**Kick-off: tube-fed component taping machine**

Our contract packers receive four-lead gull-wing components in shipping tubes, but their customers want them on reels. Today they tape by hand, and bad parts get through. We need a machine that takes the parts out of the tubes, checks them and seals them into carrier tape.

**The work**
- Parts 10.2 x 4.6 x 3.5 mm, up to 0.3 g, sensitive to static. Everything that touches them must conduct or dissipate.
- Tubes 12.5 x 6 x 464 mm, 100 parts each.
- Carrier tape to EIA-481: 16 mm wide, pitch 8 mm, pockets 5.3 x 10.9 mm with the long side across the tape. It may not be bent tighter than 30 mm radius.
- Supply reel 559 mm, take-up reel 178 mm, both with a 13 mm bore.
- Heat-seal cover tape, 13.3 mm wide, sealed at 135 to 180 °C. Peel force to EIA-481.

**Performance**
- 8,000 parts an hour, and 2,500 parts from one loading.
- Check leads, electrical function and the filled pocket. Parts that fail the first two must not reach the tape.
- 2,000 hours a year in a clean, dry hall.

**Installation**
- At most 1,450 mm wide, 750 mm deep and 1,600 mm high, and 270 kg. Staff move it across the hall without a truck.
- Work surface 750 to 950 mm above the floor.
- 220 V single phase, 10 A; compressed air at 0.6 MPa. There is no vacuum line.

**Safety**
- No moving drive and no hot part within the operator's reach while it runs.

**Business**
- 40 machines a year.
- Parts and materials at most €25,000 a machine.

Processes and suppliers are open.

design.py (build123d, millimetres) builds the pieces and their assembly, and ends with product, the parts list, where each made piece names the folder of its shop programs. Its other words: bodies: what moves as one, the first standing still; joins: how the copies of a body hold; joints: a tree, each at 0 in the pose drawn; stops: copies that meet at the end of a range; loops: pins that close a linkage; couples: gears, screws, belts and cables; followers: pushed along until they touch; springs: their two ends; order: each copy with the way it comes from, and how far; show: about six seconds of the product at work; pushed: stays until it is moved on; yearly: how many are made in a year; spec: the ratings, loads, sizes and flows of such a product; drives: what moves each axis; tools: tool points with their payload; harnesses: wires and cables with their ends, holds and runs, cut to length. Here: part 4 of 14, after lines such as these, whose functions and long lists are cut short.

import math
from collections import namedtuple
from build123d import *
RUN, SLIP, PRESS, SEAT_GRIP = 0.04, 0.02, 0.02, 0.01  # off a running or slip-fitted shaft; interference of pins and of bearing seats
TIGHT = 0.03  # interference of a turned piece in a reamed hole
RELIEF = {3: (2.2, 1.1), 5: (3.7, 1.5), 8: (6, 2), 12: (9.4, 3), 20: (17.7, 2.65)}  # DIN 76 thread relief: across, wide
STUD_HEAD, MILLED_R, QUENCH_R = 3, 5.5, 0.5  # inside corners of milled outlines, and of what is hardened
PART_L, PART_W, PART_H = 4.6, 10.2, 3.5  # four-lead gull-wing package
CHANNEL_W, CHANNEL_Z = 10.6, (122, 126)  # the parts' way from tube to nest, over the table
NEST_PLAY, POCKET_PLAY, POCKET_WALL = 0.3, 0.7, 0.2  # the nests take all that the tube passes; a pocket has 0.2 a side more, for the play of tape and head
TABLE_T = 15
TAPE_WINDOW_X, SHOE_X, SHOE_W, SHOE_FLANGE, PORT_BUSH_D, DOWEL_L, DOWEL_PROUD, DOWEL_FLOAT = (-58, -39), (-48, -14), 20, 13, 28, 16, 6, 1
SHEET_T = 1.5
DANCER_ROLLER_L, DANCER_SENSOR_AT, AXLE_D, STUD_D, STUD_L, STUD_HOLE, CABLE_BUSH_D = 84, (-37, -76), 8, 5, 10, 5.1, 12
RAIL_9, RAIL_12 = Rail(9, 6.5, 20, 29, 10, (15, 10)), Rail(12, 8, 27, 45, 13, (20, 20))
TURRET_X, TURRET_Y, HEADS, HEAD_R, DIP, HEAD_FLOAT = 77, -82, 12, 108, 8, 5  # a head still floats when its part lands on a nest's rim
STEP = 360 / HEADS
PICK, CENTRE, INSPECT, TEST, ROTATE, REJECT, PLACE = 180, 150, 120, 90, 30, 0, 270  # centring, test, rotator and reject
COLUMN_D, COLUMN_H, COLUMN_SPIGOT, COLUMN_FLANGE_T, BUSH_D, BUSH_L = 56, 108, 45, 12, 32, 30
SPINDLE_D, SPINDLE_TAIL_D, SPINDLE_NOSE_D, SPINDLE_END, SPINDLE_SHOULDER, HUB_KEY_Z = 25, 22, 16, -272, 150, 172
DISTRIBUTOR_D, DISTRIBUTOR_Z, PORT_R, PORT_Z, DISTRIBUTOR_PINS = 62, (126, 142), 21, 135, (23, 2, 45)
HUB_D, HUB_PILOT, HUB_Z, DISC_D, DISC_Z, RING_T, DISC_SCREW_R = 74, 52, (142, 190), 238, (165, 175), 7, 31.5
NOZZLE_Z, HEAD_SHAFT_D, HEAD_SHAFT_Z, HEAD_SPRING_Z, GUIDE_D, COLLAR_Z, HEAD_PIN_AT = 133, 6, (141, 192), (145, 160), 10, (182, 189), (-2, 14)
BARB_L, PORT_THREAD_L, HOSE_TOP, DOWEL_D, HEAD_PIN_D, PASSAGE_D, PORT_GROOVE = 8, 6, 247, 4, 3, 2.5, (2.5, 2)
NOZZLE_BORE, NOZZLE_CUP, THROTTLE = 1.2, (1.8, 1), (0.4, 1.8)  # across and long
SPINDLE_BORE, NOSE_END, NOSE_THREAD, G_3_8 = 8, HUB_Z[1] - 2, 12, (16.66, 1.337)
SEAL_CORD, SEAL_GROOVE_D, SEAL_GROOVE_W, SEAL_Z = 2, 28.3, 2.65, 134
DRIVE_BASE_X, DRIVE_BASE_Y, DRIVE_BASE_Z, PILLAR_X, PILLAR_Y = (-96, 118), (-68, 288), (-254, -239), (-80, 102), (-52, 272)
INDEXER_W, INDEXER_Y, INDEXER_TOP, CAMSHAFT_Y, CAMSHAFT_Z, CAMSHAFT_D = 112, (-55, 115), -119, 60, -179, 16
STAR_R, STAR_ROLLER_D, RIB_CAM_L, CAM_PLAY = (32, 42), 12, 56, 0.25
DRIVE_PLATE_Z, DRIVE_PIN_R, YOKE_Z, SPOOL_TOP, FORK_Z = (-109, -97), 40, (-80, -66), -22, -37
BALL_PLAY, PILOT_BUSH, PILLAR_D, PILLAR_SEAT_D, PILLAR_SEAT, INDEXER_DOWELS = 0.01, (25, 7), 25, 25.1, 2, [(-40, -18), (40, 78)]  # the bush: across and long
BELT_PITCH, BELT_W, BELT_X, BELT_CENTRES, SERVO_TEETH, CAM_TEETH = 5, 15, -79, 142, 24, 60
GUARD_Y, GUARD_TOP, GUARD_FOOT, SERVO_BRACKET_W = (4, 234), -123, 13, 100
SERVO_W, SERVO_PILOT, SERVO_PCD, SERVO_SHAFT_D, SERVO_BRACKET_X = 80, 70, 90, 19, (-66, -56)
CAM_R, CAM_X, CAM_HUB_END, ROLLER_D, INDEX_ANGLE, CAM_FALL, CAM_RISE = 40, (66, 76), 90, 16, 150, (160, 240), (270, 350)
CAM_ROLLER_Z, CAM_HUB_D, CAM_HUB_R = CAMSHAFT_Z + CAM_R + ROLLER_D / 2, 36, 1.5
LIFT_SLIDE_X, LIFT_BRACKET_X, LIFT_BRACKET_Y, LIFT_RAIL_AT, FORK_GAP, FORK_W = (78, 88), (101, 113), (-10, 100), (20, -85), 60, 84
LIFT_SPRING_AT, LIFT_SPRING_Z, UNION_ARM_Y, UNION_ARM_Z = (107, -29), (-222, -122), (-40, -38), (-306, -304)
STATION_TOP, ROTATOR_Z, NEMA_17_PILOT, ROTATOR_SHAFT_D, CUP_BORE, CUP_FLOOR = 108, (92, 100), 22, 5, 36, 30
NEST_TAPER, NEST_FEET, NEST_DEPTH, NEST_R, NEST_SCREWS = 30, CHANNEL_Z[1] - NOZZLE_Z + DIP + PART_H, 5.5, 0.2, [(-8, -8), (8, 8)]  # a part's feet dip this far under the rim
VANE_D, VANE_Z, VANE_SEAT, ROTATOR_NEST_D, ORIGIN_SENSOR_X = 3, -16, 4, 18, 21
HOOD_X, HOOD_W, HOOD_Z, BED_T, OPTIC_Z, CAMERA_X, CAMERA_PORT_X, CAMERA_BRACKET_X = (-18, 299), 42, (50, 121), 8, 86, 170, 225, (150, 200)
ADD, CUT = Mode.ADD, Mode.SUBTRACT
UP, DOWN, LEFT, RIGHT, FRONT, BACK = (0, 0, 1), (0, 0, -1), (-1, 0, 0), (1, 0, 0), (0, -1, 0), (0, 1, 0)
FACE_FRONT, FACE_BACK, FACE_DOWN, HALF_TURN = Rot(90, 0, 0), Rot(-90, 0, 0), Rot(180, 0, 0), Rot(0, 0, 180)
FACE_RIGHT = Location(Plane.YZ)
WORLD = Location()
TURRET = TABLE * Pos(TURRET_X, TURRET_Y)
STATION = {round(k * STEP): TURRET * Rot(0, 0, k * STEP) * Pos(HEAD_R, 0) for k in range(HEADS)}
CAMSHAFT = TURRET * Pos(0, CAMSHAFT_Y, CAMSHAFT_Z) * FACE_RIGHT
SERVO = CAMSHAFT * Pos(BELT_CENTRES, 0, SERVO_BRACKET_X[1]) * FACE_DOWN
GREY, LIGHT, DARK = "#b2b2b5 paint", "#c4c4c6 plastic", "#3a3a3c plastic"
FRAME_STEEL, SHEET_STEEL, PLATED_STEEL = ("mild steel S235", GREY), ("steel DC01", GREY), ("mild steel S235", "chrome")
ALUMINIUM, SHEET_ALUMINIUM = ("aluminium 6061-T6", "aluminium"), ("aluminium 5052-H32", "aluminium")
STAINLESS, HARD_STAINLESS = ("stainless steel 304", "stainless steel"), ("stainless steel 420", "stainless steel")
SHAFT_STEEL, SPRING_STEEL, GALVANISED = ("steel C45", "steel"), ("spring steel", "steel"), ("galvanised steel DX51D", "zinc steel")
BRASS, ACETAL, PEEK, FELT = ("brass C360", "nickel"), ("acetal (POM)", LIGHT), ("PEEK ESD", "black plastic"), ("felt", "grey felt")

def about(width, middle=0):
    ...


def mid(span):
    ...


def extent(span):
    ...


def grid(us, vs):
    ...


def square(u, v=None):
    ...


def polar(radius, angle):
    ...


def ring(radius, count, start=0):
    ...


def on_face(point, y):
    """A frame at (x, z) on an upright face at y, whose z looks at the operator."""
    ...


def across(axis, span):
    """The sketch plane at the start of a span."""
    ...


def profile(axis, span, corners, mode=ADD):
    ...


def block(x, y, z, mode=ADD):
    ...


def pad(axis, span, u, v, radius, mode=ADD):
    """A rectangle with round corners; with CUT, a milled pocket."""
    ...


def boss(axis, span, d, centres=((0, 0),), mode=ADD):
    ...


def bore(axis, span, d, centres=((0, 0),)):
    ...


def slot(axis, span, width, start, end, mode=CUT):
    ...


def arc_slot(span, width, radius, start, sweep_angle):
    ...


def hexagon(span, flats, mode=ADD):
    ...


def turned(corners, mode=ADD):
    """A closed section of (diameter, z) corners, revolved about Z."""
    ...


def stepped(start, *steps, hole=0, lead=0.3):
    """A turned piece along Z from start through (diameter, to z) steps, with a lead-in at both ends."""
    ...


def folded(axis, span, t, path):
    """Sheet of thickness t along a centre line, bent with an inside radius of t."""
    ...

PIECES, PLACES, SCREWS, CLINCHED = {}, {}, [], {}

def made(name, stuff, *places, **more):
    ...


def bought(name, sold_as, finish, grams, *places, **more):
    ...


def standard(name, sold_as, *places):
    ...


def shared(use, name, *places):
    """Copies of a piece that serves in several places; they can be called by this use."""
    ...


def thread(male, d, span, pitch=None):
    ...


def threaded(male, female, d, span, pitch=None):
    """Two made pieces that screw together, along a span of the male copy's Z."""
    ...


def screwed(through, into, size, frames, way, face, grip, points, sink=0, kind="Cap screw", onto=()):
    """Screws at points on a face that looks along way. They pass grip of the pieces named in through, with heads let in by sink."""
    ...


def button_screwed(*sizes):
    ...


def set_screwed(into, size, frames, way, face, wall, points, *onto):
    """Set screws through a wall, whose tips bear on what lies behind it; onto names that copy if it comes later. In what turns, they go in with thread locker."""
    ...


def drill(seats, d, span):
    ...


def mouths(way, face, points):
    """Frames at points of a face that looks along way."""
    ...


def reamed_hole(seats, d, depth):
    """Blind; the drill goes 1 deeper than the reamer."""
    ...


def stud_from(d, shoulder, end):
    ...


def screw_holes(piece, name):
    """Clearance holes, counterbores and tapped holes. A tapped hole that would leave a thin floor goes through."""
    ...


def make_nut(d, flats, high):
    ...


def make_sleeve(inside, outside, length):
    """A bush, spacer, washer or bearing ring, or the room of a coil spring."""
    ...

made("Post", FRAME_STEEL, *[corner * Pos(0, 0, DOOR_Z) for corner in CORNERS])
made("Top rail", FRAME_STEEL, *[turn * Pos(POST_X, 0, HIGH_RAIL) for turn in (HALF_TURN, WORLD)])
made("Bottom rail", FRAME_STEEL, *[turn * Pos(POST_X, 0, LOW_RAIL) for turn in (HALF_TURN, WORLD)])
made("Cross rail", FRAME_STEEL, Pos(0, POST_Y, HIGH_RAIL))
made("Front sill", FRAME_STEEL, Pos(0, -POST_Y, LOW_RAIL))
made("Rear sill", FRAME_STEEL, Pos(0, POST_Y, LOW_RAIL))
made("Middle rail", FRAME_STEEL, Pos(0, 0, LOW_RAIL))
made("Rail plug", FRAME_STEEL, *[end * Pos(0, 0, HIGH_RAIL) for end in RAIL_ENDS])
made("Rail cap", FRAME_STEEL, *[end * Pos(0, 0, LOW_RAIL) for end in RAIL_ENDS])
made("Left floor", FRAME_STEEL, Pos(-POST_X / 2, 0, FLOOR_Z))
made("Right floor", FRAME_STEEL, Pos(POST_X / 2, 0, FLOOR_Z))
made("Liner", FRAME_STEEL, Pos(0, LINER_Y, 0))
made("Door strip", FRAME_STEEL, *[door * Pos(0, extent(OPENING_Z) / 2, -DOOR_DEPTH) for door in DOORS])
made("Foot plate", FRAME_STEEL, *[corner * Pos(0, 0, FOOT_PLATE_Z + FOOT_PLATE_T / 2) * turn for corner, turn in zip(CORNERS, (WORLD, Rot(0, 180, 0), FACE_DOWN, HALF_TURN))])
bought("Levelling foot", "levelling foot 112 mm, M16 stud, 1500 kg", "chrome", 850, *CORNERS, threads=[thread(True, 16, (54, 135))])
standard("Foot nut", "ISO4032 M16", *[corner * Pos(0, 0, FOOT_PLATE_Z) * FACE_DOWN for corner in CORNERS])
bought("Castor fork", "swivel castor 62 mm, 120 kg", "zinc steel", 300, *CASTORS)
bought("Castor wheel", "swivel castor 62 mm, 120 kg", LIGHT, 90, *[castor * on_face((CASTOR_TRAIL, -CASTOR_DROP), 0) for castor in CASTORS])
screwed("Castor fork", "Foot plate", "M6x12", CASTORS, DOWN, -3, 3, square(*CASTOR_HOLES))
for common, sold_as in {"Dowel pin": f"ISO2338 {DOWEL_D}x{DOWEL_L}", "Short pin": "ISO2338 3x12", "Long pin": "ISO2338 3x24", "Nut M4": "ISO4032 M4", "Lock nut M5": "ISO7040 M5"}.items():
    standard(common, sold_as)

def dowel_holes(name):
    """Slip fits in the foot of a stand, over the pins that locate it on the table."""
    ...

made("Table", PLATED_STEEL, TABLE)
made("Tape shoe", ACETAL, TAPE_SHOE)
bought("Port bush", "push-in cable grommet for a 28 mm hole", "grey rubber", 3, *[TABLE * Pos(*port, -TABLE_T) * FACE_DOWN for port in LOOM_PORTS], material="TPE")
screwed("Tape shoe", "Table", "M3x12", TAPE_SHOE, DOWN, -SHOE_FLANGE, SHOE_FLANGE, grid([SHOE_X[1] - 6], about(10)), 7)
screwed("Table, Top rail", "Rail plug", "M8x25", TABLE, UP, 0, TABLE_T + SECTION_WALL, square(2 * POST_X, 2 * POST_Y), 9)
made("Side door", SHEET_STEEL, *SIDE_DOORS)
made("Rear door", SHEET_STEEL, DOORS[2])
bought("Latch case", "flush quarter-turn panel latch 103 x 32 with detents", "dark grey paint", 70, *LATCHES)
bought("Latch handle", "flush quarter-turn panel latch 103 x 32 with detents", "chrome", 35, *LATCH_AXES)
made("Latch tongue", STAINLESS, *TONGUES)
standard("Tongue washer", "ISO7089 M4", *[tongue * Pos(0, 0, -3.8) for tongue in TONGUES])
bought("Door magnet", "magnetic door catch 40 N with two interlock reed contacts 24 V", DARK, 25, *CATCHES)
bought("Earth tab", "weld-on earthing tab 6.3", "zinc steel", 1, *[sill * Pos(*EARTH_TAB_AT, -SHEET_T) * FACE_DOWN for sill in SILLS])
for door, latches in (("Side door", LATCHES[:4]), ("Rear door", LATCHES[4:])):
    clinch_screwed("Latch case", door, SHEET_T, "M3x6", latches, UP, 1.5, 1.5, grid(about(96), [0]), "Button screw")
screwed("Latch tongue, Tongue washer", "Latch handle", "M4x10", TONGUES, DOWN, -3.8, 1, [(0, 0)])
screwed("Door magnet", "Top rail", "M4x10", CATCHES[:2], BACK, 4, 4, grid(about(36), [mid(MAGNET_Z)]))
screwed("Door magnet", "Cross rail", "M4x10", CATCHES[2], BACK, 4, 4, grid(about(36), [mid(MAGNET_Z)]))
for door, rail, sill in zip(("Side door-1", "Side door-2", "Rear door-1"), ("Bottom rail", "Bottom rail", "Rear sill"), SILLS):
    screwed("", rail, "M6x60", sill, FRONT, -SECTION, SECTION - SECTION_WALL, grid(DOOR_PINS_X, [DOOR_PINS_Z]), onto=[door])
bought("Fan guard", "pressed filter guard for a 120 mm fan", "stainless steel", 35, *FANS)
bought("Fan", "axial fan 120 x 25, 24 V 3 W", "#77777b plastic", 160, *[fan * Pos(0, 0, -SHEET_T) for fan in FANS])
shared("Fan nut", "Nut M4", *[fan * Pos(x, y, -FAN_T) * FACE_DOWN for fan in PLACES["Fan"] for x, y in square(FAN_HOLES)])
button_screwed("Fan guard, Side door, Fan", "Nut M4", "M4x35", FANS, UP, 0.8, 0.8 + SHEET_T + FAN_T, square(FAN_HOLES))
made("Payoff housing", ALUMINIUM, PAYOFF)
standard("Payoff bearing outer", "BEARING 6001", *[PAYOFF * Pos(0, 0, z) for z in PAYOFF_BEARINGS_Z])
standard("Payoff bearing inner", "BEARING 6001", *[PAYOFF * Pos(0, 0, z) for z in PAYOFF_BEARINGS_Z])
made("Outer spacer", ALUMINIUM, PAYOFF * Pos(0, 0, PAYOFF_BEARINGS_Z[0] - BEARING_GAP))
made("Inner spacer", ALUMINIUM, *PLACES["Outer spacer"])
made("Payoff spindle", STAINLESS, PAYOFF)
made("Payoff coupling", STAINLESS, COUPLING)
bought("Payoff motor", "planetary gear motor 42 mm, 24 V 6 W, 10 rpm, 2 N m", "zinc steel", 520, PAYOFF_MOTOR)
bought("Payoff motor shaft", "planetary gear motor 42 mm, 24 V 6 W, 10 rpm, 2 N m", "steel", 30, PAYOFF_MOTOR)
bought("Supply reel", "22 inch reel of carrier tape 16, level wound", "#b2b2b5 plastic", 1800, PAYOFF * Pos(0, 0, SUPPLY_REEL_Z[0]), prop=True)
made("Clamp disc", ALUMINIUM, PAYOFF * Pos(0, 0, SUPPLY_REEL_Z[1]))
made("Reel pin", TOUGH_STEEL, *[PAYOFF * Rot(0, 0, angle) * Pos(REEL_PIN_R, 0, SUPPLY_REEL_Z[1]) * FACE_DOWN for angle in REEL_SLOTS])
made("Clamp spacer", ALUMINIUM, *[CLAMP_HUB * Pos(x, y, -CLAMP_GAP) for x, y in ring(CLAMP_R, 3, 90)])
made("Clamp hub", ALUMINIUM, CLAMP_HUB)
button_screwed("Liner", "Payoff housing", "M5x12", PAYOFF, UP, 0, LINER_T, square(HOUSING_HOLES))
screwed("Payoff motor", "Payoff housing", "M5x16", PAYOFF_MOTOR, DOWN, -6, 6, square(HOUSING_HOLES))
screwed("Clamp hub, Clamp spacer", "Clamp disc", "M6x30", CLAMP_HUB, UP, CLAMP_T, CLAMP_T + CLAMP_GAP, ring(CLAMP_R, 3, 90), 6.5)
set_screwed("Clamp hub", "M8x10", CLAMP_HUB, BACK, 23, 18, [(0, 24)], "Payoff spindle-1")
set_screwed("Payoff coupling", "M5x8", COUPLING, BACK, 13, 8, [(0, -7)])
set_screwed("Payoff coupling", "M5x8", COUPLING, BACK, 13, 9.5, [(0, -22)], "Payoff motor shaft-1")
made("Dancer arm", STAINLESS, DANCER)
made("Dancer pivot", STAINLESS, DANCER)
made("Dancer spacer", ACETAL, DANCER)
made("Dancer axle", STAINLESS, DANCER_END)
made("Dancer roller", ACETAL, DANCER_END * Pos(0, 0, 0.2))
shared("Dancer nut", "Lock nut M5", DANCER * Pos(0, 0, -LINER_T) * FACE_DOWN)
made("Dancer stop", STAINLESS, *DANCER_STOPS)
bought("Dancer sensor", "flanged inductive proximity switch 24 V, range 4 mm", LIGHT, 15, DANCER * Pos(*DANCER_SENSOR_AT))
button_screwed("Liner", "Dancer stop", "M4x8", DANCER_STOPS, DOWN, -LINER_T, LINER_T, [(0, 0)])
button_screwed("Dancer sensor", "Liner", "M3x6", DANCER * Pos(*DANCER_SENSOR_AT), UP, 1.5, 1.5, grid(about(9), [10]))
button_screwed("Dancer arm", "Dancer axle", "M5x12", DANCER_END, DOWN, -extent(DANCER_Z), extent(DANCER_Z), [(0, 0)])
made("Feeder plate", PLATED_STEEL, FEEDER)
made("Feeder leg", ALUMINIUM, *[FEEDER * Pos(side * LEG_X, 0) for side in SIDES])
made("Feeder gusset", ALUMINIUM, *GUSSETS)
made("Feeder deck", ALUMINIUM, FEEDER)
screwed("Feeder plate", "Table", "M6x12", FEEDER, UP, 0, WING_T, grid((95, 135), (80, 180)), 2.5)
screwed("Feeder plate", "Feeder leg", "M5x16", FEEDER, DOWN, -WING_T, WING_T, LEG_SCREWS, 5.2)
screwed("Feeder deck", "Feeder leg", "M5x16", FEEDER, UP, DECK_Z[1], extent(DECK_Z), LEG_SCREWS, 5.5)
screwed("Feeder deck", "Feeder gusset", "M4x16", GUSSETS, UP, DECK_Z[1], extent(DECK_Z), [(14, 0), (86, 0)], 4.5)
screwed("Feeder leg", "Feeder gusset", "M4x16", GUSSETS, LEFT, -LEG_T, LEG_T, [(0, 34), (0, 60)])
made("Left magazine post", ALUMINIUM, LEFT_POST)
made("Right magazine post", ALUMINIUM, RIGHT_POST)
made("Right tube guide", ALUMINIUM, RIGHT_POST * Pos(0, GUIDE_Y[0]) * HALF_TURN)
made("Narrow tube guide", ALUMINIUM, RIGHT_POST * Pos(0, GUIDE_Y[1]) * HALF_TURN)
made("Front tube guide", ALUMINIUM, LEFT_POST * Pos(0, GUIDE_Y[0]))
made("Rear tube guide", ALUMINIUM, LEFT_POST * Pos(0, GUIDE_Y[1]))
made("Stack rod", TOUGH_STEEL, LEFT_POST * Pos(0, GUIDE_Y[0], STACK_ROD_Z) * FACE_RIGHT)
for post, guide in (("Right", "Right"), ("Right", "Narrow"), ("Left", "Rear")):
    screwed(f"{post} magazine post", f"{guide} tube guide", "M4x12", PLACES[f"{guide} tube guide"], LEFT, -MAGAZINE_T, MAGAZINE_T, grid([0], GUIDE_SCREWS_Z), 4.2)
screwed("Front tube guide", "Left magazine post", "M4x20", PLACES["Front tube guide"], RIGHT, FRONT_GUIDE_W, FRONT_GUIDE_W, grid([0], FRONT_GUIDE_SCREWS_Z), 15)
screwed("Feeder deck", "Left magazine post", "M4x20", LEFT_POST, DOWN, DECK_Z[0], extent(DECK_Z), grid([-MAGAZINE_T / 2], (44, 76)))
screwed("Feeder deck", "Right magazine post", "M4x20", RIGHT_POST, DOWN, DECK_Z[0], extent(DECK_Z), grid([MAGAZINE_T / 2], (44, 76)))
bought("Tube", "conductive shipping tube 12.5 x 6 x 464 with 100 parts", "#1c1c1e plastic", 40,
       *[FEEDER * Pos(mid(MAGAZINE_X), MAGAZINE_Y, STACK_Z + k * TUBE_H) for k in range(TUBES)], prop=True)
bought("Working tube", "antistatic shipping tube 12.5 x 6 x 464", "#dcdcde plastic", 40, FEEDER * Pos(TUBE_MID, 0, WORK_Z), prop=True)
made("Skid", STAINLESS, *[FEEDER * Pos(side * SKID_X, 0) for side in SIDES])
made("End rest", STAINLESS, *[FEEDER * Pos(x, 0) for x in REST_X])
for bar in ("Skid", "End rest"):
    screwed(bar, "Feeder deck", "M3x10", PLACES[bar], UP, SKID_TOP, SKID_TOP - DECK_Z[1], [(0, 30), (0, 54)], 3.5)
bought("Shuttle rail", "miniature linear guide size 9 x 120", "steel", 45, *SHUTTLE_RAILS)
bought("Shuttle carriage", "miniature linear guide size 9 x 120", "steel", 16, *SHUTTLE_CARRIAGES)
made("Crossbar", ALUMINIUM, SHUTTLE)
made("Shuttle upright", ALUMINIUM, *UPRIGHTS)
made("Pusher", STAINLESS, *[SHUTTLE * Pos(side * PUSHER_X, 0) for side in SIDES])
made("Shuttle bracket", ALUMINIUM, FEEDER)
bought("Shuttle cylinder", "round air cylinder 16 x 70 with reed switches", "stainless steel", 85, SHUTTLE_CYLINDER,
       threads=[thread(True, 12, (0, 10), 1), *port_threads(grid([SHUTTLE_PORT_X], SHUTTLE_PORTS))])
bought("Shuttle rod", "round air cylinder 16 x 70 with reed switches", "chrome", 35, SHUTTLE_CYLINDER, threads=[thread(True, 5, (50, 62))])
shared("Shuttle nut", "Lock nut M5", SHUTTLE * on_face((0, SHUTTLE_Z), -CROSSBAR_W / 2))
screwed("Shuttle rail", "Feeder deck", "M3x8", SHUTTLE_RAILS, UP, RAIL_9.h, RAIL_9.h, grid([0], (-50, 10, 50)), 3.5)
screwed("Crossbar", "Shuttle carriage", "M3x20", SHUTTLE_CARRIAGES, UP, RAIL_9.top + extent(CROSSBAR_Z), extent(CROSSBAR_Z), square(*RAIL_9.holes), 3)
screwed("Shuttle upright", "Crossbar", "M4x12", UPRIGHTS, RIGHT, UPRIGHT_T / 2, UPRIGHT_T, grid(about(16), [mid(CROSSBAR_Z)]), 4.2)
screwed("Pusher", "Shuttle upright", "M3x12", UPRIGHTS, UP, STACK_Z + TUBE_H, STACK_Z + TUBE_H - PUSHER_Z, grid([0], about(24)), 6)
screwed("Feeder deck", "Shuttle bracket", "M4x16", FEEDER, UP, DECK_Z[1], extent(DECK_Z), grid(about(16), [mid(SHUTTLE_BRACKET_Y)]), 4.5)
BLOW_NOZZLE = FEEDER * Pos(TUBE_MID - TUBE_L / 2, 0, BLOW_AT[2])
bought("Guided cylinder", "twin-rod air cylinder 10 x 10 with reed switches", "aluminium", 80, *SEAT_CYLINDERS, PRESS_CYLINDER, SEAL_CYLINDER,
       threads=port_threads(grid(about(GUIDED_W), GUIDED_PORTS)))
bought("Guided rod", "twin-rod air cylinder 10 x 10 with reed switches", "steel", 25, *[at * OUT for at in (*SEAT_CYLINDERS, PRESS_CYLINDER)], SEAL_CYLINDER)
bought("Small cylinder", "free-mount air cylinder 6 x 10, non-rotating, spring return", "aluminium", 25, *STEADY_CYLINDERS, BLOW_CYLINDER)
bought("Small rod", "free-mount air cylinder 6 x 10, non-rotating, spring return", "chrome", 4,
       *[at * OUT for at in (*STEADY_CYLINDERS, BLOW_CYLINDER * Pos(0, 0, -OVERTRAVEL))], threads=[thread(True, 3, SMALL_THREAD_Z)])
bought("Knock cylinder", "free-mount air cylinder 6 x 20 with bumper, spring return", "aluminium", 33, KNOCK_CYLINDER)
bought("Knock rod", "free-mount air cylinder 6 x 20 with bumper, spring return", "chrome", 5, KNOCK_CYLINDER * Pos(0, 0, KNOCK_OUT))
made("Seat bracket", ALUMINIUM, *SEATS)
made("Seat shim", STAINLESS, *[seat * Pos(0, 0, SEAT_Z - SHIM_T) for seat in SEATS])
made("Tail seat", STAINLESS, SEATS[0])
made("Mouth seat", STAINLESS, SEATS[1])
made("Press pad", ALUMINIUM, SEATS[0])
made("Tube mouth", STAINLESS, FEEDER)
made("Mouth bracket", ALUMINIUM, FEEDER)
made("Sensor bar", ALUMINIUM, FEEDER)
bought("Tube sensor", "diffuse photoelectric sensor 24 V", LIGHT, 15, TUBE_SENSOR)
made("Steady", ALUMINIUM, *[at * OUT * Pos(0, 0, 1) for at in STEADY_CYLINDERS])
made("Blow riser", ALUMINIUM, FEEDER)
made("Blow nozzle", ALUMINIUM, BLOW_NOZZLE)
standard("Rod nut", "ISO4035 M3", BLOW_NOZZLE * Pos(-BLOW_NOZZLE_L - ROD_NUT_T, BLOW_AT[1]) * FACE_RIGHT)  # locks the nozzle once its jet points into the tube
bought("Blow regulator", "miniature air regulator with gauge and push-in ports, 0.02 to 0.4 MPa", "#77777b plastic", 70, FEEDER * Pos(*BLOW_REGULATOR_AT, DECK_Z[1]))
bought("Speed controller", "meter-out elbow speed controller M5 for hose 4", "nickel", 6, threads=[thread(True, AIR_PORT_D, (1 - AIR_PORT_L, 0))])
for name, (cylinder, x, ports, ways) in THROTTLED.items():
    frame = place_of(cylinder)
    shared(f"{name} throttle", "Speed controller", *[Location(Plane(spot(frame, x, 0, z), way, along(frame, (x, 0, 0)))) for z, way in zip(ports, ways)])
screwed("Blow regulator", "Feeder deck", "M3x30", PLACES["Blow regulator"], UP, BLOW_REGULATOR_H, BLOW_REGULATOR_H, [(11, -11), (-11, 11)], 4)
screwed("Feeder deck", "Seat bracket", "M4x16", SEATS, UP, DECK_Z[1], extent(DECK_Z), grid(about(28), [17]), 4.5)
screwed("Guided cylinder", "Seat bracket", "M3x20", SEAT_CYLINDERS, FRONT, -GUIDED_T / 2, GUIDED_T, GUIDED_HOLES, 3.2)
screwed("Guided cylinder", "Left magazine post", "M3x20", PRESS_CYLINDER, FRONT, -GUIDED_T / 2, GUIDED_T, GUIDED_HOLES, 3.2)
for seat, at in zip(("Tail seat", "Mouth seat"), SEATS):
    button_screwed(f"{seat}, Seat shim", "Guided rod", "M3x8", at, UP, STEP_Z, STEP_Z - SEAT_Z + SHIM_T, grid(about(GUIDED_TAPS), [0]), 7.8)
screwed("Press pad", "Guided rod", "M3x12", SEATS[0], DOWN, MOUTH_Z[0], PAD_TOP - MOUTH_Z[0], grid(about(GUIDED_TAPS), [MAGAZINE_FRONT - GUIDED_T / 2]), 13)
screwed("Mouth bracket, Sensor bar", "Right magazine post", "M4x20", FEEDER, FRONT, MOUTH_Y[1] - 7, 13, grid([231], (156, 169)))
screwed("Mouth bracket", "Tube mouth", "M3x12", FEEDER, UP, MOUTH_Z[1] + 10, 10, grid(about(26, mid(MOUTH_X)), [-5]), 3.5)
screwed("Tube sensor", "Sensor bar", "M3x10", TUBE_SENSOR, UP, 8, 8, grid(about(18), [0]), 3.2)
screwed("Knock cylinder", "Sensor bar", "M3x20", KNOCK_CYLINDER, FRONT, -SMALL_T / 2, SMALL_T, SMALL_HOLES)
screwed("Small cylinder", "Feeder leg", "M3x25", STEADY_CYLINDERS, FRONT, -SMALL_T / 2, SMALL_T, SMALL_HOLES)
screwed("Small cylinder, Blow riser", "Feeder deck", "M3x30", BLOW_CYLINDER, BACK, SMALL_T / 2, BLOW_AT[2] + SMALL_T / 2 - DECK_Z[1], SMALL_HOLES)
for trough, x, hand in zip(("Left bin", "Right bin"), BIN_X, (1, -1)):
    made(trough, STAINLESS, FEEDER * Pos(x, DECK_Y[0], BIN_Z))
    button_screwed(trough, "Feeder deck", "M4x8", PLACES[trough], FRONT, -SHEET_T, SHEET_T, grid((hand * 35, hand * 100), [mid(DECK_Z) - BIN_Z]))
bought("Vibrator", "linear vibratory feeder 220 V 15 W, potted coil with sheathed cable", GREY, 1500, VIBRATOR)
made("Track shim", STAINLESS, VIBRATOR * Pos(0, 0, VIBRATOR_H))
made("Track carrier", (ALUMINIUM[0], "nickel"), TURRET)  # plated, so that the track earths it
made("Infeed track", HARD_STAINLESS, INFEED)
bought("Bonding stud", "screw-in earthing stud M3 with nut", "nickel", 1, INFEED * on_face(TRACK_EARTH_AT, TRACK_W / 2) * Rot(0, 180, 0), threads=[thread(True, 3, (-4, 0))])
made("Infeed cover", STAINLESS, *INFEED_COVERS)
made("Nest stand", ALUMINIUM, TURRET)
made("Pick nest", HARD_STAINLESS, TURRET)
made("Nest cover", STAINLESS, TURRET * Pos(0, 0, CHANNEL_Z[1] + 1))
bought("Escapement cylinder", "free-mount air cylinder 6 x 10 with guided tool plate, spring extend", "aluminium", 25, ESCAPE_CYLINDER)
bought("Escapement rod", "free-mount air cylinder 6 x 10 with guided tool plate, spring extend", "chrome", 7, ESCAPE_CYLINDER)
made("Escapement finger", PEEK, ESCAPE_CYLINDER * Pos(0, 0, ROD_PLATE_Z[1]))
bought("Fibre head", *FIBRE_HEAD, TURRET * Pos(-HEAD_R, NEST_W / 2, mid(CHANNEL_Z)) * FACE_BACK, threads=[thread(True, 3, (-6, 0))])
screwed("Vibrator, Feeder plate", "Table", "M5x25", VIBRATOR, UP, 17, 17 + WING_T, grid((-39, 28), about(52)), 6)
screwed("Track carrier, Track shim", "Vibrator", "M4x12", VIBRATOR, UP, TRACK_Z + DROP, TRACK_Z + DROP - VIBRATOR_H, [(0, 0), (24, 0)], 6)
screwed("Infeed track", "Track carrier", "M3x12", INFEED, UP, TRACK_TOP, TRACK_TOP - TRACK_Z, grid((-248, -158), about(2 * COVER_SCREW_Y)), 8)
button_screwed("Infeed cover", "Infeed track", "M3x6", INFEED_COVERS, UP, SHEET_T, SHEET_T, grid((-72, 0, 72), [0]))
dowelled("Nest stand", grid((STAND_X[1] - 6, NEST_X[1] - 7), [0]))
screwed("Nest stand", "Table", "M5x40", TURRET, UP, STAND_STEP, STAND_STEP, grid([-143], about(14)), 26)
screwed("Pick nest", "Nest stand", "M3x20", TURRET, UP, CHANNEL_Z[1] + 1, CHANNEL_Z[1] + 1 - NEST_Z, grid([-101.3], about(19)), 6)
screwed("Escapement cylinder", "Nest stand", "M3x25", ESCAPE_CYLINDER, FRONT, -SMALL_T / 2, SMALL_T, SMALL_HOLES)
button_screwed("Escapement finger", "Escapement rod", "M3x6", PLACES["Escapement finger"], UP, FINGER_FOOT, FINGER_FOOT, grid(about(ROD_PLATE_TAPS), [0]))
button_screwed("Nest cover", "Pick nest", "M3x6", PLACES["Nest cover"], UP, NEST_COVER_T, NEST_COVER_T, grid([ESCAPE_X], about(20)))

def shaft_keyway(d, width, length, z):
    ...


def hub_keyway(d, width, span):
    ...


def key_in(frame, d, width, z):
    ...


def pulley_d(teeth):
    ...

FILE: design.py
def make_lift_spring():
    return make_sleeve(7.2, 10, LIFT_SPRING_L)


INDEXER, SERVO_UNIT = "cam index gearbox size 60, 12 stops in 150 degrees, hollow flange", "AC servo motor 80 mm, 220 V 750 W, 2.39 N m, with brake"
DRIVE_PINS, CAM_KEY_X, SERVO_BELT_Z, SPOOL_SCREW_Z = ring(DRIVE_PIN_R, 2, 90), mid((CAM_X[0], CAM_HUB_END)), SERVO_BRACKET_X[1] - BELT_X, YOKE_Z[1] + 7
GROOVE_Z, SPINDLE_FLATS = about(ROLLER_D + CAM_PLAY, FORK_Z - CAM_PLAY / 2), [Rot(0, 0, angle) for angle in (135, 225)]
LIFT_RAIL = TURRET * Pos(LIFT_BRACKET_X[0], *LIFT_RAIL_AT) * HALF_TURN * FACE_RIGHT
SLOT_SENSOR, FORK = TURRET * Pos(LIFT_BRACKET_X[0], CAMSHAFT_Y, CAMSHAFT_Z - 31), TURRET * Pos(0, 0, FORK_Z)
SERVO_FOOT = grid([mid(SERVO_BRACKET_X)], [CAMSHAFT_Y + BELT_CENTRES + y for y in (-38, 0, 38)])
LIFT_SPRING_L = extent(LIFT_SPRING_Z) - STUD_D
made("Drive base", ALUMINIUM, TURRET)
made("Drive guard", SHEET_ALUMINIUM, TURRET)
made("Guard back", SHEET_ALUMINIUM, TURRET)
made("Drive pillar", PLATED_STEEL, *[TURRET * Pos(x, y, DRIVE_BASE_Z[1]) for x, y in grid(PILLAR_X, PILLAR_Y)])
bought("Indexer case", INDEXER, "dark grey paint", 9500, TURRET)
bought("Indexer input", INDEXER, "steel", 1100, CAMSHAFT)
bought("Indexer output", INDEXER, "steel", 1300, TURRET)
made("Servo bracket", ALUMINIUM, TURRET)
bought("Servo motor", SERVO_UNIT, "black paint", 3000, SERVO)
bought("Servo shaft", SERVO_UNIT, "steel", 150, SERVO)
bought("Servo pulley", "toothed pulley HTD 5M, 24 teeth, bore 19", "aluminium", 45, SERVO * Pos(0, 0, SERVO_BELT_Z))
bought("Cam pulley", "toothed pulley HTD 5M, 60 teeth, bore 16", "aluminium", 360, CAMSHAFT * Pos(0, 0, BELT_X))
bought("Drive belt", "toothed belt HTD 500-5M-15", "black rubber", 30, CAMSHAFT * Pos(0, 0, BELT_X), material="rubber CR")
bought("Servo key", "parallel key DIN 6885 A 6x6x20", "steel", 5, key_in(SERVO, SERVO_SHAFT_D, 6, SERVO_BELT_Z))
bought("Key", "parallel key DIN 6885 A 5x5x18", "steel", 3, *[key_in(CAMSHAFT, CAMSHAFT_D, 5, z) for z in (BELT_X, CAM_KEY_X)], key_in(TURRET, SPINDLE_NOSE_D, 5, HUB_KEY_Z))
made("Lift cam", SHAFT_STEEL, CAMSHAFT)
made("Home flag", STAINLESS, CAMSHAFT * Pos(0, 0, CAM_HUB_END))
bought("Slot sensor", "slot photo sensor 5 mm, 24 V", DARK, 5, SLOT_SENSOR)
bought("Encoder", "hollow-shaft encoder 38 mm, bore 8, 24 V, 3600 pulses", DARK, 100, CAMSHAFT * Pos(0, 0, LIFT_BRACKET_X[1]))
made("Lift bracket", ALUMINIUM, TURRET)
bought("Lift rail", "miniature linear guide size 12 x 100", "steel", 65, LIFT_RAIL)
bought("Lift carriage", "miniature linear guide size 12 x 100", "steel", 54, LIFT_RAIL)
made("Lift slide", ALUMINIUM, TURRET)
made("Lift fork", ALUMINIUM, FORK)
bought("Cam roller", "stud cam follower 16 mm, M6", "steel", 19, TURRET * Pos(LIFT_SLIDE_X[0], CAMSHAFT_Y, CAM_ROLLER_Z) * HALF_TURN * FACE_RIGHT,
       *[FORK * turn * on_face((0, 0), FORK_GAP / 2) for turn in (WORLD, HALF_TURN)], threads=[thread(True, 6, (-9, 0))])
made("Lift spring post", STAINLESS, TURRET * on_face((LIFT_SPRING_AT[0], LIFT_SPRING_Z[0]), LIFT_BRACKET_Y[0]), TURRET * Pos(LIFT_SLIDE_X[1], LIFT_SPRING_AT[1], LIFT_SPRING_Z[1]) * FACE_RIGHT)
made("Lift spring", SPRING_STEEL, TURRET * Pos(*LIFT_SPRING_AT, LIFT_SPRING_Z[0] + STUD_D / 2))
made("Drive plate", SHAFT_STEEL, TURRET)
bought("Drive pin", "linear shaft 8 h6 x 50, hardened to 60 HRC and ground", "steel", 20, *[TURRET * Pos(x, y, DRIVE_PLATE_Z[0]) for x, y in DRIVE_PINS], material="hardened shaft steel")
bought("Pilot bush", "self-lubricating bronze bush 22 x 25 x 7", "bronze", 6, TURRET * Pos(0, 0, DRIVE_PLATE_Z[1] - PILOT_BUSH[1]))
shared("Indexer dowel", "Dowel pin", *[TURRET * Pos(x, y, DRIVE_BASE_Z[1] - DOWEL_PROUD) for x, y in INDEXER_DOWELS])
made("Lift spool", SHAFT_STEEL, TURRET)
made("Lift washer", SHAFT_STEEL, TURRET)
bought("Ball bushing", "flanged linear ball bushing 8 x 15 x 24", "steel", 28, *[TURRET * Pos(x, y, YOKE_Z[1]) for x, y in DRIVE_PINS])
screwed("Table", "Drive pillar", "M8x25", TURRET, UP, 0, TABLE_T - PILLAR_SEAT, grid(PILLAR_X, PILLAR_Y), 8.2)
screwed("Drive base", "Drive pillar", "M8x25", TURRET, DOWN, DRIVE_BASE_Z[0], extent(DRIVE_BASE_Z) - PILLAR_SEAT, grid(PILLAR_X, PILLAR_Y))
screwed("Drive base", "Indexer case", "M8x25", TURRET, DOWN, DRIVE_BASE_Z[0], extent(DRIVE_BASE_Z), grid(about(80), (-38, 98)))
screwed("Drive base", "Servo bracket", "M5x25", TURRET, DOWN, DRIVE_BASE_Z[0], extent(DRIVE_BASE_Z), SERVO_FOOT)
button_screwed("Drive guard", "Drive base", "M4x8", TURRET, LEFT, DRIVE_BASE_X[0] - SHEET_T, SHEET_T, grid((*about(190, mid(GUARD_Y)), mid(GUARD_Y)), [mid(DRIVE_BASE_Z)]))
button_screwed("Guard back", "Drive base", "M3x6", TURRET, UP, DRIVE_BASE_Z[1] + SHEET_T, SHEET_T, grid([SERVO_BRACKET_X[0] + GUARD_FOOT - 4], (14, 135)))
screwed("Drive base", "Lift bracket", "M5x25", TURRET, DOWN, DRIVE_BASE_Z[0], extent(DRIVE_BASE_Z), grid([mid(LIFT_BRACKET_X)], (8, 48, 88)))
screwed("Servo motor", "Servo bracket", "M5x16", SERVO, DOWN, -8, 8, ring(SERVO_PCD / 2, 4, 45))
set_screwed("Servo pulley", "M5x8", PLACES["Servo pulley"], FRONT, -pulley_d(SERVO_TEETH) / 2, (pulley_d(SERVO_TEETH) - SERVO_SHAFT_D) / 2, [(0, 0)])
set_screwed("Cam pulley", "M5x8", PLACES["Cam pulley"], BACK, pulley_d(CAM_TEETH) / 2, (pulley_d(CAM_TEETH) - CAMSHAFT_D) / 2, [(0, 0)])
set_screwed("Lift cam", "M5x8", CAMSHAFT, BACK, CAM_HUB_D / 2, (CAM_HUB_D - CAMSHAFT_D) / 2, [(0, CAM_X[1] + 7)])
button_screwed("Home flag", "Lift cam", "M3x6", PLACES["Home flag"], UP, SHEET_T, SHEET_T, ring(13.5, 2, 35))
screwed("Lift bracket", "Slot sensor", "M3x12", SLOT_SENSOR, RIGHT, extent(LIFT_BRACKET_X), extent(LIFT_BRACKET_X), grid(about(19), [-4]), 4)
screwed("Encoder", "Lift bracket", "M3x8", PLACES["Encoder"], UP, 2, 2, grid(about(48), [0]))
screwed("Lift rail", "Lift bracket", "M3x10", LIFT_RAIL, UP, RAIL_12.h, RAIL_12.h, grid([0], about(75)), 4)
screwed("Lift slide", "Lift carriage", "M3x10", LIFT_RAIL, UP, RAIL_12.top + extent(LIFT_SLIDE_X), extent(LIFT_SLIDE_X), square(*RAIL_12.holes), 3.5)
screwed("Lift slide", "Lift fork", "M5x16", FORK, RIGHT, LIFT_SLIDE_X[1], extent(LIFT_SLIDE_X), grid((-28, 0, 35), [0]), 5.2)
screwed("Drive plate", "Indexer output", "M6x12", TURRET, UP, DRIVE_PLATE_Z[1], extent(DRIVE_PLATE_Z), ring(28, 4, 45), 7)
set_screwed("Lift spool", "M8x10", [TURRET * turn for turn in SPINDLE_FLATS], RIGHT, 20, 21 - SPINDLE_TAIL_D / 2, [(0, SPOOL_SCREW_Z)], "Turret spindle-1")
screwed("Ball bushing", "Lift spool", "M3x10", PLACES["Ball bushing"], UP, 5, 5, grid(about(24), [0]))
threaded("Lift spring post-1", "Lift bracket", STUD_D, (-STUD_L, 0))
threaded("Lift spring post-2", "Lift slide", STUD_D, (-STUD_L, 0))

# Turret

def make_turret_column():
    with BuildPart() as column:
        stepped(-TABLE_T, (COLUMN_SPIGOT - SLIP, 0), (84, COLUMN_FLANGE_T), (COLUMN_D, COLUMN_H), hole=BUSH_D, lead=1)
        reamed_hole(mouths(UP, COLUMN_H, ring(*DISTRIBUTOR_PINS)), DOWEL_D - PRESS, 8)
        screw_holes(column, "Turret column")
    return column.part


def make_bush_spacer():
    """Both bushes are pressed up to it, in one bore of the column."""
    return make_sleeve(SPINDLE_D + 2, BUSH_D - 0.1, extent(BUSHES_Z) - BUSH_L)


def make_turret_spindle():
    """Hollow from the rotary union up to the distributor."""
    feed = DISTRIBUTOR_Z[1] - 2
    with BuildPart() as spindle:
        stepped(SPINDLE_END, (SPINDLE_TAIL_D - SLIP, SPOOL_TOP), (SPINDLE_D - RUN, SPINDLE_SHOULDER), (SPINDLE_NOSE_D - SLIP, NOSE_END), *stud_from(NOSE_THREAD, NOSE_END, HUB_Z[1] + 14), lead=1)
        bore("Z", (SPINDLE_END, feed + 3), SPINDLE_BORE)
        bore("Z", (SPINDLE_END, SPINDLE_END + 13), G_3_8[0])
        bore("Z", (SPINDLE_END, SPINDLE_END + 16), 15.25)  # core hole of G3/8
        bore("X", about(SPINDLE_D), 3.5, [(0, feed)])
        with Locations(*[turn * Pos(SPINDLE_TAIL_D / 2, 0, SPOOL_SCREW_Z) for turn in SPINDLE_FLATS]):
            Box(2, SPINDLE_D, 10, mode=CUT)
        shaft_keyway(SPINDLE_NOSE_D, 5, 18, HUB_KEY_Z)
    return spindle.part


def make_union_rotor():
    with BuildPart() as rotor:
        stepped(-24, (16, -18), (12, 0), (G_3_8[0], 10), hole=7)
        hexagon((-8, 0), 22)
        bore("Z", (-8, 0), 7)
    return rotor.part


def make_union_body():
    with BuildPart() as body:
        stepped(-48, (16, -32), (24, -8.2), hole=7, lead=1)
        bore("Z", (-24 - RUN, -18 + RUN), 16 + RUN)
        bore("Z", (-18, -8), 12 + RUN)
    return body.part


def make_union_arm():
    """Keeps the union's body from turning, and dips with it."""
    (left, right), y, z = about(16, mid(LIFT_SLIDE_X)), mid(UNION_ARM_Y), mid(UNION_ARM_Z)
    with BuildPart() as arm:
        folded("X", (left, right), extent(UNION_ARM_Z), [(y, -80), (y, z), (0, z)])
        profile("Z", UNION_ARM_Z, [(right, -30), (right, 14, 10), (-14, 14, 10), (-14, -14, 10), (left, -14, 6), (left, -30)])
        bore("Z", UNION_ARM_Z, 16.3)
        screw_holes(arm, "Union arm")
    return arm.part


def make_distributor():
    """Two arc grooves hold the parts from pick to place; three ports are valved on their own."""
    (bottom, top), (width, depth) = DISTRIBUTOR_Z, PORT_GROOVE
    with BuildPart() as valve:
        stepped(bottom, (DISTRIBUTOR_D, top), hole=SPINDLE_D + 0.1)
        bore("Z", (bottom, bottom + 4), 36)  # spring seat
        bore("Z", (top - 4, top), 31)
        bore("Z", about(SEAL_GROOVE_W, SEAL_Z), SEAL_GROOVE_D)
        for start, end in ((REJECT, PICK), (PLACE, 360)):
            arc_slot((top - depth, top), width, PORT_R, start + 9, end - start - 18)
            slot("Z", (top - depth, top), width, polar(14, start + 75), polar(PORT_R - 0.5, start + 75))
        for angle in VALVED:
            bore("Z", (PORT_Z, top), 1.5, [polar(PORT_R, angle)])
            for d, end in ((PASSAGE_D, PORT_R - 2), (3, DISTRIBUTOR_D / 2 - PORT_THREAD_L - 1)):
                drill([Rot(0, 0, angle) * Pos(0, 0, PORT_Z) * FACE_RIGHT], d, (end, DISTRIBUTOR_D / 2))
        bore("Z", (bottom, bottom + 12.2), DOWEL_D + 0.1, ring(*DISTRIBUTOR_PINS))
    return valve.part


def make_spindle_seal():
    with BuildPart() as seal:
        Torus((SEAL_GROOVE_D + SPINDLE_D - RUN) / 4, SEAL_CORD / 2)
    return seal.part


def make_turret_hub():
    with BuildPart() as hub:
        stepped(HUB_Z[0], (HUB_D, DISC_Z[0]), (HUB_PILOT - SLIP, HUB_Z[1]), hole=SPINDLE_NOSE_D, lead=1)
        bore("Z", (HUB_Z[0], SPINDLE_SHOULDER), SPINDLE_D)
        hub_keyway(SPINDLE_NOSE_D, 5, HUB_Z)
        bore("Z", HUB_Z, PASSAGE_D, ring(PORT_R, HEADS))
        bore("Z", (HUB_Z[1] - 5, HUB_Z[1]), 3, ring(PORT_R, HEADS))
        reamed_hole(mouths(UP, DISC_Z[0], DISC_DOWELS), DOWEL_D - PRESS, 7)
        screw_holes(hub, "Turret hub")
    return hub.part


def make_turret_disc():
    with BuildPart() as disc:
        stepped(DISC_Z[0], (DISC_D, DISC_Z[1]), hole=HUB_PILOT, lead=1)
        with BuildSketch(across("Z", DISC_Z)):
            with PolarLocations(HEAD_R, HEADS):
                Circle(GUIDE_D / 2)
                with Locations(HEAD_PIN_AT):
                    Circle((HEAD_PIN_D - PRESS) / 2)
            with PolarLocations(HEAD_R, HEADS, STEP / 2):
                Circle(6)
            with PolarLocations(78, 4, 45):
                Circle(7.5)
        extrude(amount=extent(DISC_Z), mode=CUT)
        with BuildSketch(across("Z", DISC_Z)) as windows:
            Circle(82)
            Circle(48, mode=CUT)
            for angle in (45, 135):
                Rectangle(DISC_D, 44, rotation=angle, mode=CUT)
            fillet(windows.vertices(), 6)
        extrude(amount=extent(DISC_Z), mode=CUT)
        bore("Z", DISC_Z, DOWEL_D, DISC_DOWELS)
        screw_holes(disc, "Turret disc")
    return disc.part


def make_disc_ring():
    with BuildPart() as clamp:
        stepped(0, (HUB_D, RING_T), hole=HUB_PILOT, lead=0.5)
        screw_holes(clamp, "Disc ring")
    return clamp.part


def make_dome_nut():
    with BuildPart() as nut:
        add(make_nut(12, 18, 9.6))
        turned([(12, 9.6), (17, 9.6), (17, 24, 8), (0, 24), (0, 14.4), (12, 14.4)])
    return nut.part


def make_head_guide():
    with BuildPart() as guide:
        stepped(HEAD_SPRING_Z[1] - DISC_Z[1], (GUIDE_D + TIGHT, 0), (13, COLLAR_Z[0] - DISC_Z[1]), hole=HEAD_SHAFT_D)
    return guide.part


def make_head_shaft():
    """The step inside the spring guides it, and ends the float against the guide."""
    length, (seat, guide) = extent(HEAD_SHAFT_Z), [z - HEAD_SHAFT_Z[0] for z in HEAD_SPRING_Z]
    with BuildPart() as shaft:
        stepped(0, (9, seat), (6.8, guide - HEAD_FLOAT), (HEAD_SHAFT_D - RUN, length), hole=PASSAGE_D)
        for span in ((0, 5), (length - 4, length)):
            bore("Z", span, 3)
        block((HEAD_SHAFT_D / 2 - 0.5, HEAD_SHAFT_D), about(HEAD_SHAFT_D), about(4, mid(COLLAR_Z) - HEAD_SHAFT_Z[0]), CUT)
    return shaft.part


def make_nozzle():
    """The throttle lets 1.2 l/min into an empty nozzle, so the pump keeps the vacuum for the others."""
    tip, (neck, relief) = NOZZLE_Z - HEAD_SHAFT_Z[0], RELIEF[3]
    cup = tip + NOZZLE_CUP[1]
    with BuildPart() as nozzle:
        turned([(THROTTLE[0], tip), (3, tip), (3, tip + 4), (6, tip + 6), (6, 0), (neck, 0), (neck, relief), (3, relief), (3, 3.7), (2.4, 4), (THROTTLE[0], 4)])
        bore("Z", (tip, cup), NOZZLE_CUP[0])
        bore("Z", (cup + THROTTLE[1], 4), NOZZLE_BORE)
    return nozzle.part


def make_head_collar():
    """Rests on the guide; its arm runs on a pin, so that the nozzle can't turn."""
    height = (0, extent(COLLAR_Z))
    with BuildPart() as collar:
        boss("Z", (0, 4), 14)
        slot("Z", (0, 4), 7, (0, 0), HEAD_PIN_AT, ADD)
        fillet(collar.edges().filter_by(Axis.Z).filter_by_position(Axis.Y, 4, 8), 3.5)
        boss("Z", height, 14)
        bore("Z", height, HEAD_SHAFT_D)
        bore("Z", height, 3.1, [HEAD_PIN_AT])
        screw_holes(collar, "Head collar")
    return collar.part


def make_distributor_spring():
    return make_sleeve(31.4, 35, DISTRIBUTOR_Z[0] + 4 - COLUMN_H)


def make_head_spring():
    return make_sleeve(7, 8, extent(HEAD_SPRING_Z))


BUSHES_Z, VALVED, DISC_DOWELS, HEAD_PLACES = (-TABLE_T, COLUMN_H - BUSH_L), (PICK, REJECT, PLACE), ring(DISC_SCREW_R, 2, 45), list(STATION.values())
made("Turret column", SHAFT_STEEL, TURRET)
bought("Spindle bush", "self-lubricating bronze bush 25 x 32 x 30", "bronze", 75, *[TURRET * Pos(0, 0, z) for z in BUSHES_Z])
made("Bush spacer", ALUMINIUM, TURRET * Pos(0, 0, BUSHES_Z[0] + BUSH_L))
made("Turret spindle", SHAFT_STEEL, TURRET)
bought("Union rotor", "rotary union G3/8 for hose 10", "nickel", 45, TURRET * Pos(0, 0, SPINDLE_END), threads=[thread(True, G_3_8[0], (0, 10), G_3_8[1])])
bought("Union body", "rotary union G3/8 for hose 10", "nickel", 50, TURRET * Pos(0, 0, SPINDLE_END), threads=[thread(True, 16, (-48, -32), 1.5)])
made("Union arm", STAINLESS, TURRET)
standard("Distributor pin", "ISO2338 4x30", *[TURRET * Pos(x, y, COLUMN_H - 8) for x, y in ring(*DISTRIBUTOR_PINS)])
made("Distributor spring", SPRING_STEEL, TURRET * Pos(0, 0, COLUMN_H))
made("Distributor", ("PEEK", "#cfc6b4 plastic"), TURRET)
bought("Spindle seal", "O-ring 25 x 2 FKM", "black rubber", 0.5, TURRET * Pos(0, 0, SEAL_Z), material="rubber FKM")
made("Turret hub", STAINLESS, TURRET)
shared("Disc dowel", "Dowel pin", *[TURRET * Pos(x, y, DISC_Z[0] - 7) for x, y in DISC_DOWELS])
made("Turret disc", ALUMINIUM, TURRET)
made("Disc ring", ALUMINIUM, TURRET * Pos(0, 0, DISC_Z[1]))
standard("Hub washer", "ISO7089 M12", TURRET * Pos(0, 0, HUB_Z[1]))
standard("Dome nut", "DIN1587 M12", TURRET * Pos(0, 0, HUB_Z[1] + 2.5))
made("Head guide", BRASS, *[head * Pos(0, 0, DISC_Z[1]) for head in HEAD_PLACES])
shared("Head pin", "Long pin", *[head * Pos(*HEAD_PIN_AT, DISC_Z[0] + 1) for head in HEAD_PLACES])
made("Head shaft", HARD_STAINLESS, *[head * Pos(0, 0, HEAD_SHAFT_Z[0]) for head in HEAD_PLACES])
made("Head spring", SPRING_STEEL, *[head * Pos(0, 0, HEAD_SPRING_Z[0]) for head in HEAD_PLACES])

made("Nozzle", PEEK, *PLACES["Head shaft"])
made("Head collar", ALUMINIUM, *[head * Pos(0, 0, COLLAR_Z[0]) for head in HEAD_PLACES])
BARB = ("barb fitting M3 for hose 3 x 2", "nickel", 0.6)
bought("Barb", *BARB, threads=[thread(True, 3, (-3, 0))])
shared("Head barb", "Barb", *[head * Pos(0, 0, HEAD_SHAFT_Z[1]) for head in HEAD_PLACES])
shared("Hub barb", "Barb", *[head * Pos(PORT_R - HEAD_R, 0, HUB_Z[1]) for head in HEAD_PLACES])
bought("Port barb", "barb fitting M3 with a long thread, for hose 3 x 2", "nickel", 0.8,
       *[STATION[angle] * Pos(DISTRIBUTOR_D / 2 - HEAD_R, 0, PORT_Z) * FACE_RIGHT for angle in VALVED], threads=[thread(True, 3, (-PORT_THREAD_L, 0))])
shared("Blow barb", "Barb", BLOW_NOZZLE * Pos(-5, 0, 8))
screwed("Union arm", "Lift slide", "M4x10", TURRET, FRONT, UNION_ARM_Y[0], extent(UNION_ARM_Y), grid([mid(LIFT_SLIDE_X)], (-108, -88)))
screwed("Turret column", "Table", "M6x20", TURRET, UP, COLUMN_FLANGE_T, COLUMN_FLANGE_T, ring(35, 4, 45))
screwed("Disc ring, Turret disc", "Turret hub", "M4x20", TURRET, UP, DISC_Z[1] + RING_T, extent(DISC_Z) + RING_T, ring(DISC_SCREW_R, 6, 15), 4.2)
set_screwed("Head collar", "M3x4", PLACES["Head collar"], RIGHT, 7, 4.5, [(0, extent(COLLAR_Z) / 2)])
threaded("Nozzle-1", "Head shaft", 3, (0, 4))


# Stations

def part_pocket():
    """A funnel with no straight wall, too wide an angle to wedge a part. It centres the part as it hangs on the nozzle, clear of the floor."""
    play = NEST_PLAY - 2 * (NEST_DEPTH - NEST_FEET) * math.tan(math.radians(NEST_TAPER))
    with BuildSketch(Plane.XY.offset(-NEST_DEPTH)) as floor:
        RectangleRounded(PART_L + play, PART_W + play, NEST_R)
    extrude(floor.sketch, NEST_DEPTH, taper=-NEST_TAPER, mode=CUT)


def make_station_post():
    with BuildPart() as post:
        profile("Y", about(24), [(-12, 0), (32, 0), (32, 10), (12, 10, MILLED_R), (12, STATION_TOP), (-12, STATION_TOP)])
        dowel_holes("Station post")
        screw_holes(post, "Station post")
    return post.part


def make_centring_nest():
    with BuildPart() as nest:
        block(about(24), about(24), (STATION_TOP - CHANNEL_Z[1], 0))
        part_pocket()
        screw_holes(nest, "Centring nest")
    return nest.part


def make_test_socket():
    with BuildPart() as socket:
        block(about(24), about(24), (STATION_TOP - CHANNEL_Z[1], 0))
        part_pocket()
        bore("Z", (STATION_TOP - CHANNEL_Z[1], 0), 1.05, LEADS)
        block(about(6), about(24), (STATION_TOP - CHANNEL_Z[1], -12), CUT)  # way for the four wires
        screw_holes(socket, "Test socket")
    return socket.part


def make_rotator_stand():
    low, high = ROTATOR_Z
    with BuildPart() as stand:
        profile("Y", about(42), [(23, 0), (53, 0), (53, 10), (33, 10, MILLED_R), (33, high), (-21, high), (-21, low), (23, low)])
        bore("Z", ROTATOR_Z, NEMA_17_PILOT)
        dowel_holes("Rotator stand")
        screw_holes(stand, "Rotator stand")
    return stand.part


def make_rotator_nest():
    with BuildPart() as nest:
        stepped(-23, (ROTATOR_NEST_D, 0), lead=0.5)
        reamed_hole(mouths(DOWN, -23, [(0, 0)]), ROTATOR_SHAFT_D, 13)
        reamed_hole(mouths(RIGHT, ROTATOR_NEST_D / 2, [(0, VANE_Z)]), VANE_D - PRESS, VANE_SEAT)
        part_pocket()
        screw_holes(nest, "Rotator nest")
    return nest.part


def make_reject_cup():
    with BuildPart() as cup:
        stepped(0, (40, 120), lead=0.5)
        bore("Z", (CUP_FLOOR, 120), CUP_BORE)
    return cup.part


def make_camera_bracket():
    wall = -HOOD_W / 2
    with BuildPart() as bracket:
        profile("X", CAMERA_BRACKET_X, [(wall - 10, 0), (10, 0), (10, 10), (wall, 10, 7.5), (wall, 82), (wall - 10, 82)])
        screw_holes(bracket, "Camera bracket")
    return bracket.part


def make_camera_bed():
    with BuildPart() as bed:
        block((HOOD_X[0], HOOD_X[1] - 4), about(HOOD_W - 2 * SHEET_T), (HOOD_Z[0], BED_Z))
        bore("Z", (HOOD_Z[0], BED_Z), 22, [(CAMERA_PORT_X, 0)])
        screw_holes(bed, "Camera bed")
    return bed.part


def make_camera_hood():
    side, top, end = (HOOD_W - SHEET_T) / 2, HOOD_Z[1] - SHEET_T / 2, HOOD_X[1] - SHEET_T / 2
    with BuildPart() as hood:
        folded("X", (HOOD_X[0], HOOD_X[1] - 2 * SHEET_T - 0.5), SHEET_T, [(-HOOD_W / 2, top), (side, top), (side, HOOD_Z[0])])
        folded("Y", about(HOOD_W - 4 * SHEET_T - 1), SHEET_T, [(0, top), (end, top), (end, HOOD_Z[0])])
        bore("Z", (top - SHEET_T, HOOD_Z[1]), 20)
        screw_holes(hood, "Camera hood")
    return hood.part


def make_hood_side():
    with BuildPart() as wall:
        block((HOOD_X[0], HOOD_X[1] - 2 * SHEET_T - 0.5), (-HOOD_W / 2, SHEET_T - HOOD_W / 2), (HOOD_Z[0], HOOD_Z[1] - SHEET_T))  # the hood is too deep to fold in one
        screw_holes(wall, "Hood side")
    return wall.part


def make_mirror_block():
    """Turns the camera's view up at the part's leads, and carries the ring light."""
    with BuildPart() as cube:
        block(about(32), about(34), (BED_Z, OPTIC_Z + 18))
        profile("Y", about(22), [(-16, OPTIC_Z + 14), (16, OPTIC_Z - 18), (16, OPTIC_Z + 18), (-16, OPTIC_Z + 18)], CUT)
        screw_holes(cube, "Mirror block")
    return cube.part


def make_mirror():
    with BuildPart() as glass:
        block(about(28), about(20), (0, 1.5))
    return glass.part


def make_lead_light():
    with BuildPart() as light:
        pad("Z", (0, 8), about(32), about(34), 4)
        turned([(0, 0), (16, 0), (22, 8), (0, 8)], CUT)
        screw_holes(light, "Lead light")
    return light.part


def make_camera_riser():
    with BuildPart() as riser:
        block(about(30, CAMERA_X), about(28), (BED_Z, OPTIC_Z - 14.5))
        screw_holes(riser, "Camera riser")
    return riser.part


def make_lead_camera():
    with BuildPart() as camera:
        pad("Z", about(42), about(29), about(29), 2)
        stepped(-135, (26, -95), (18, -40), (28, -21), lead=1)
        bore("Z", (-135, -133), 20)
        screw_holes(camera, "Lead camera")
    return camera.part
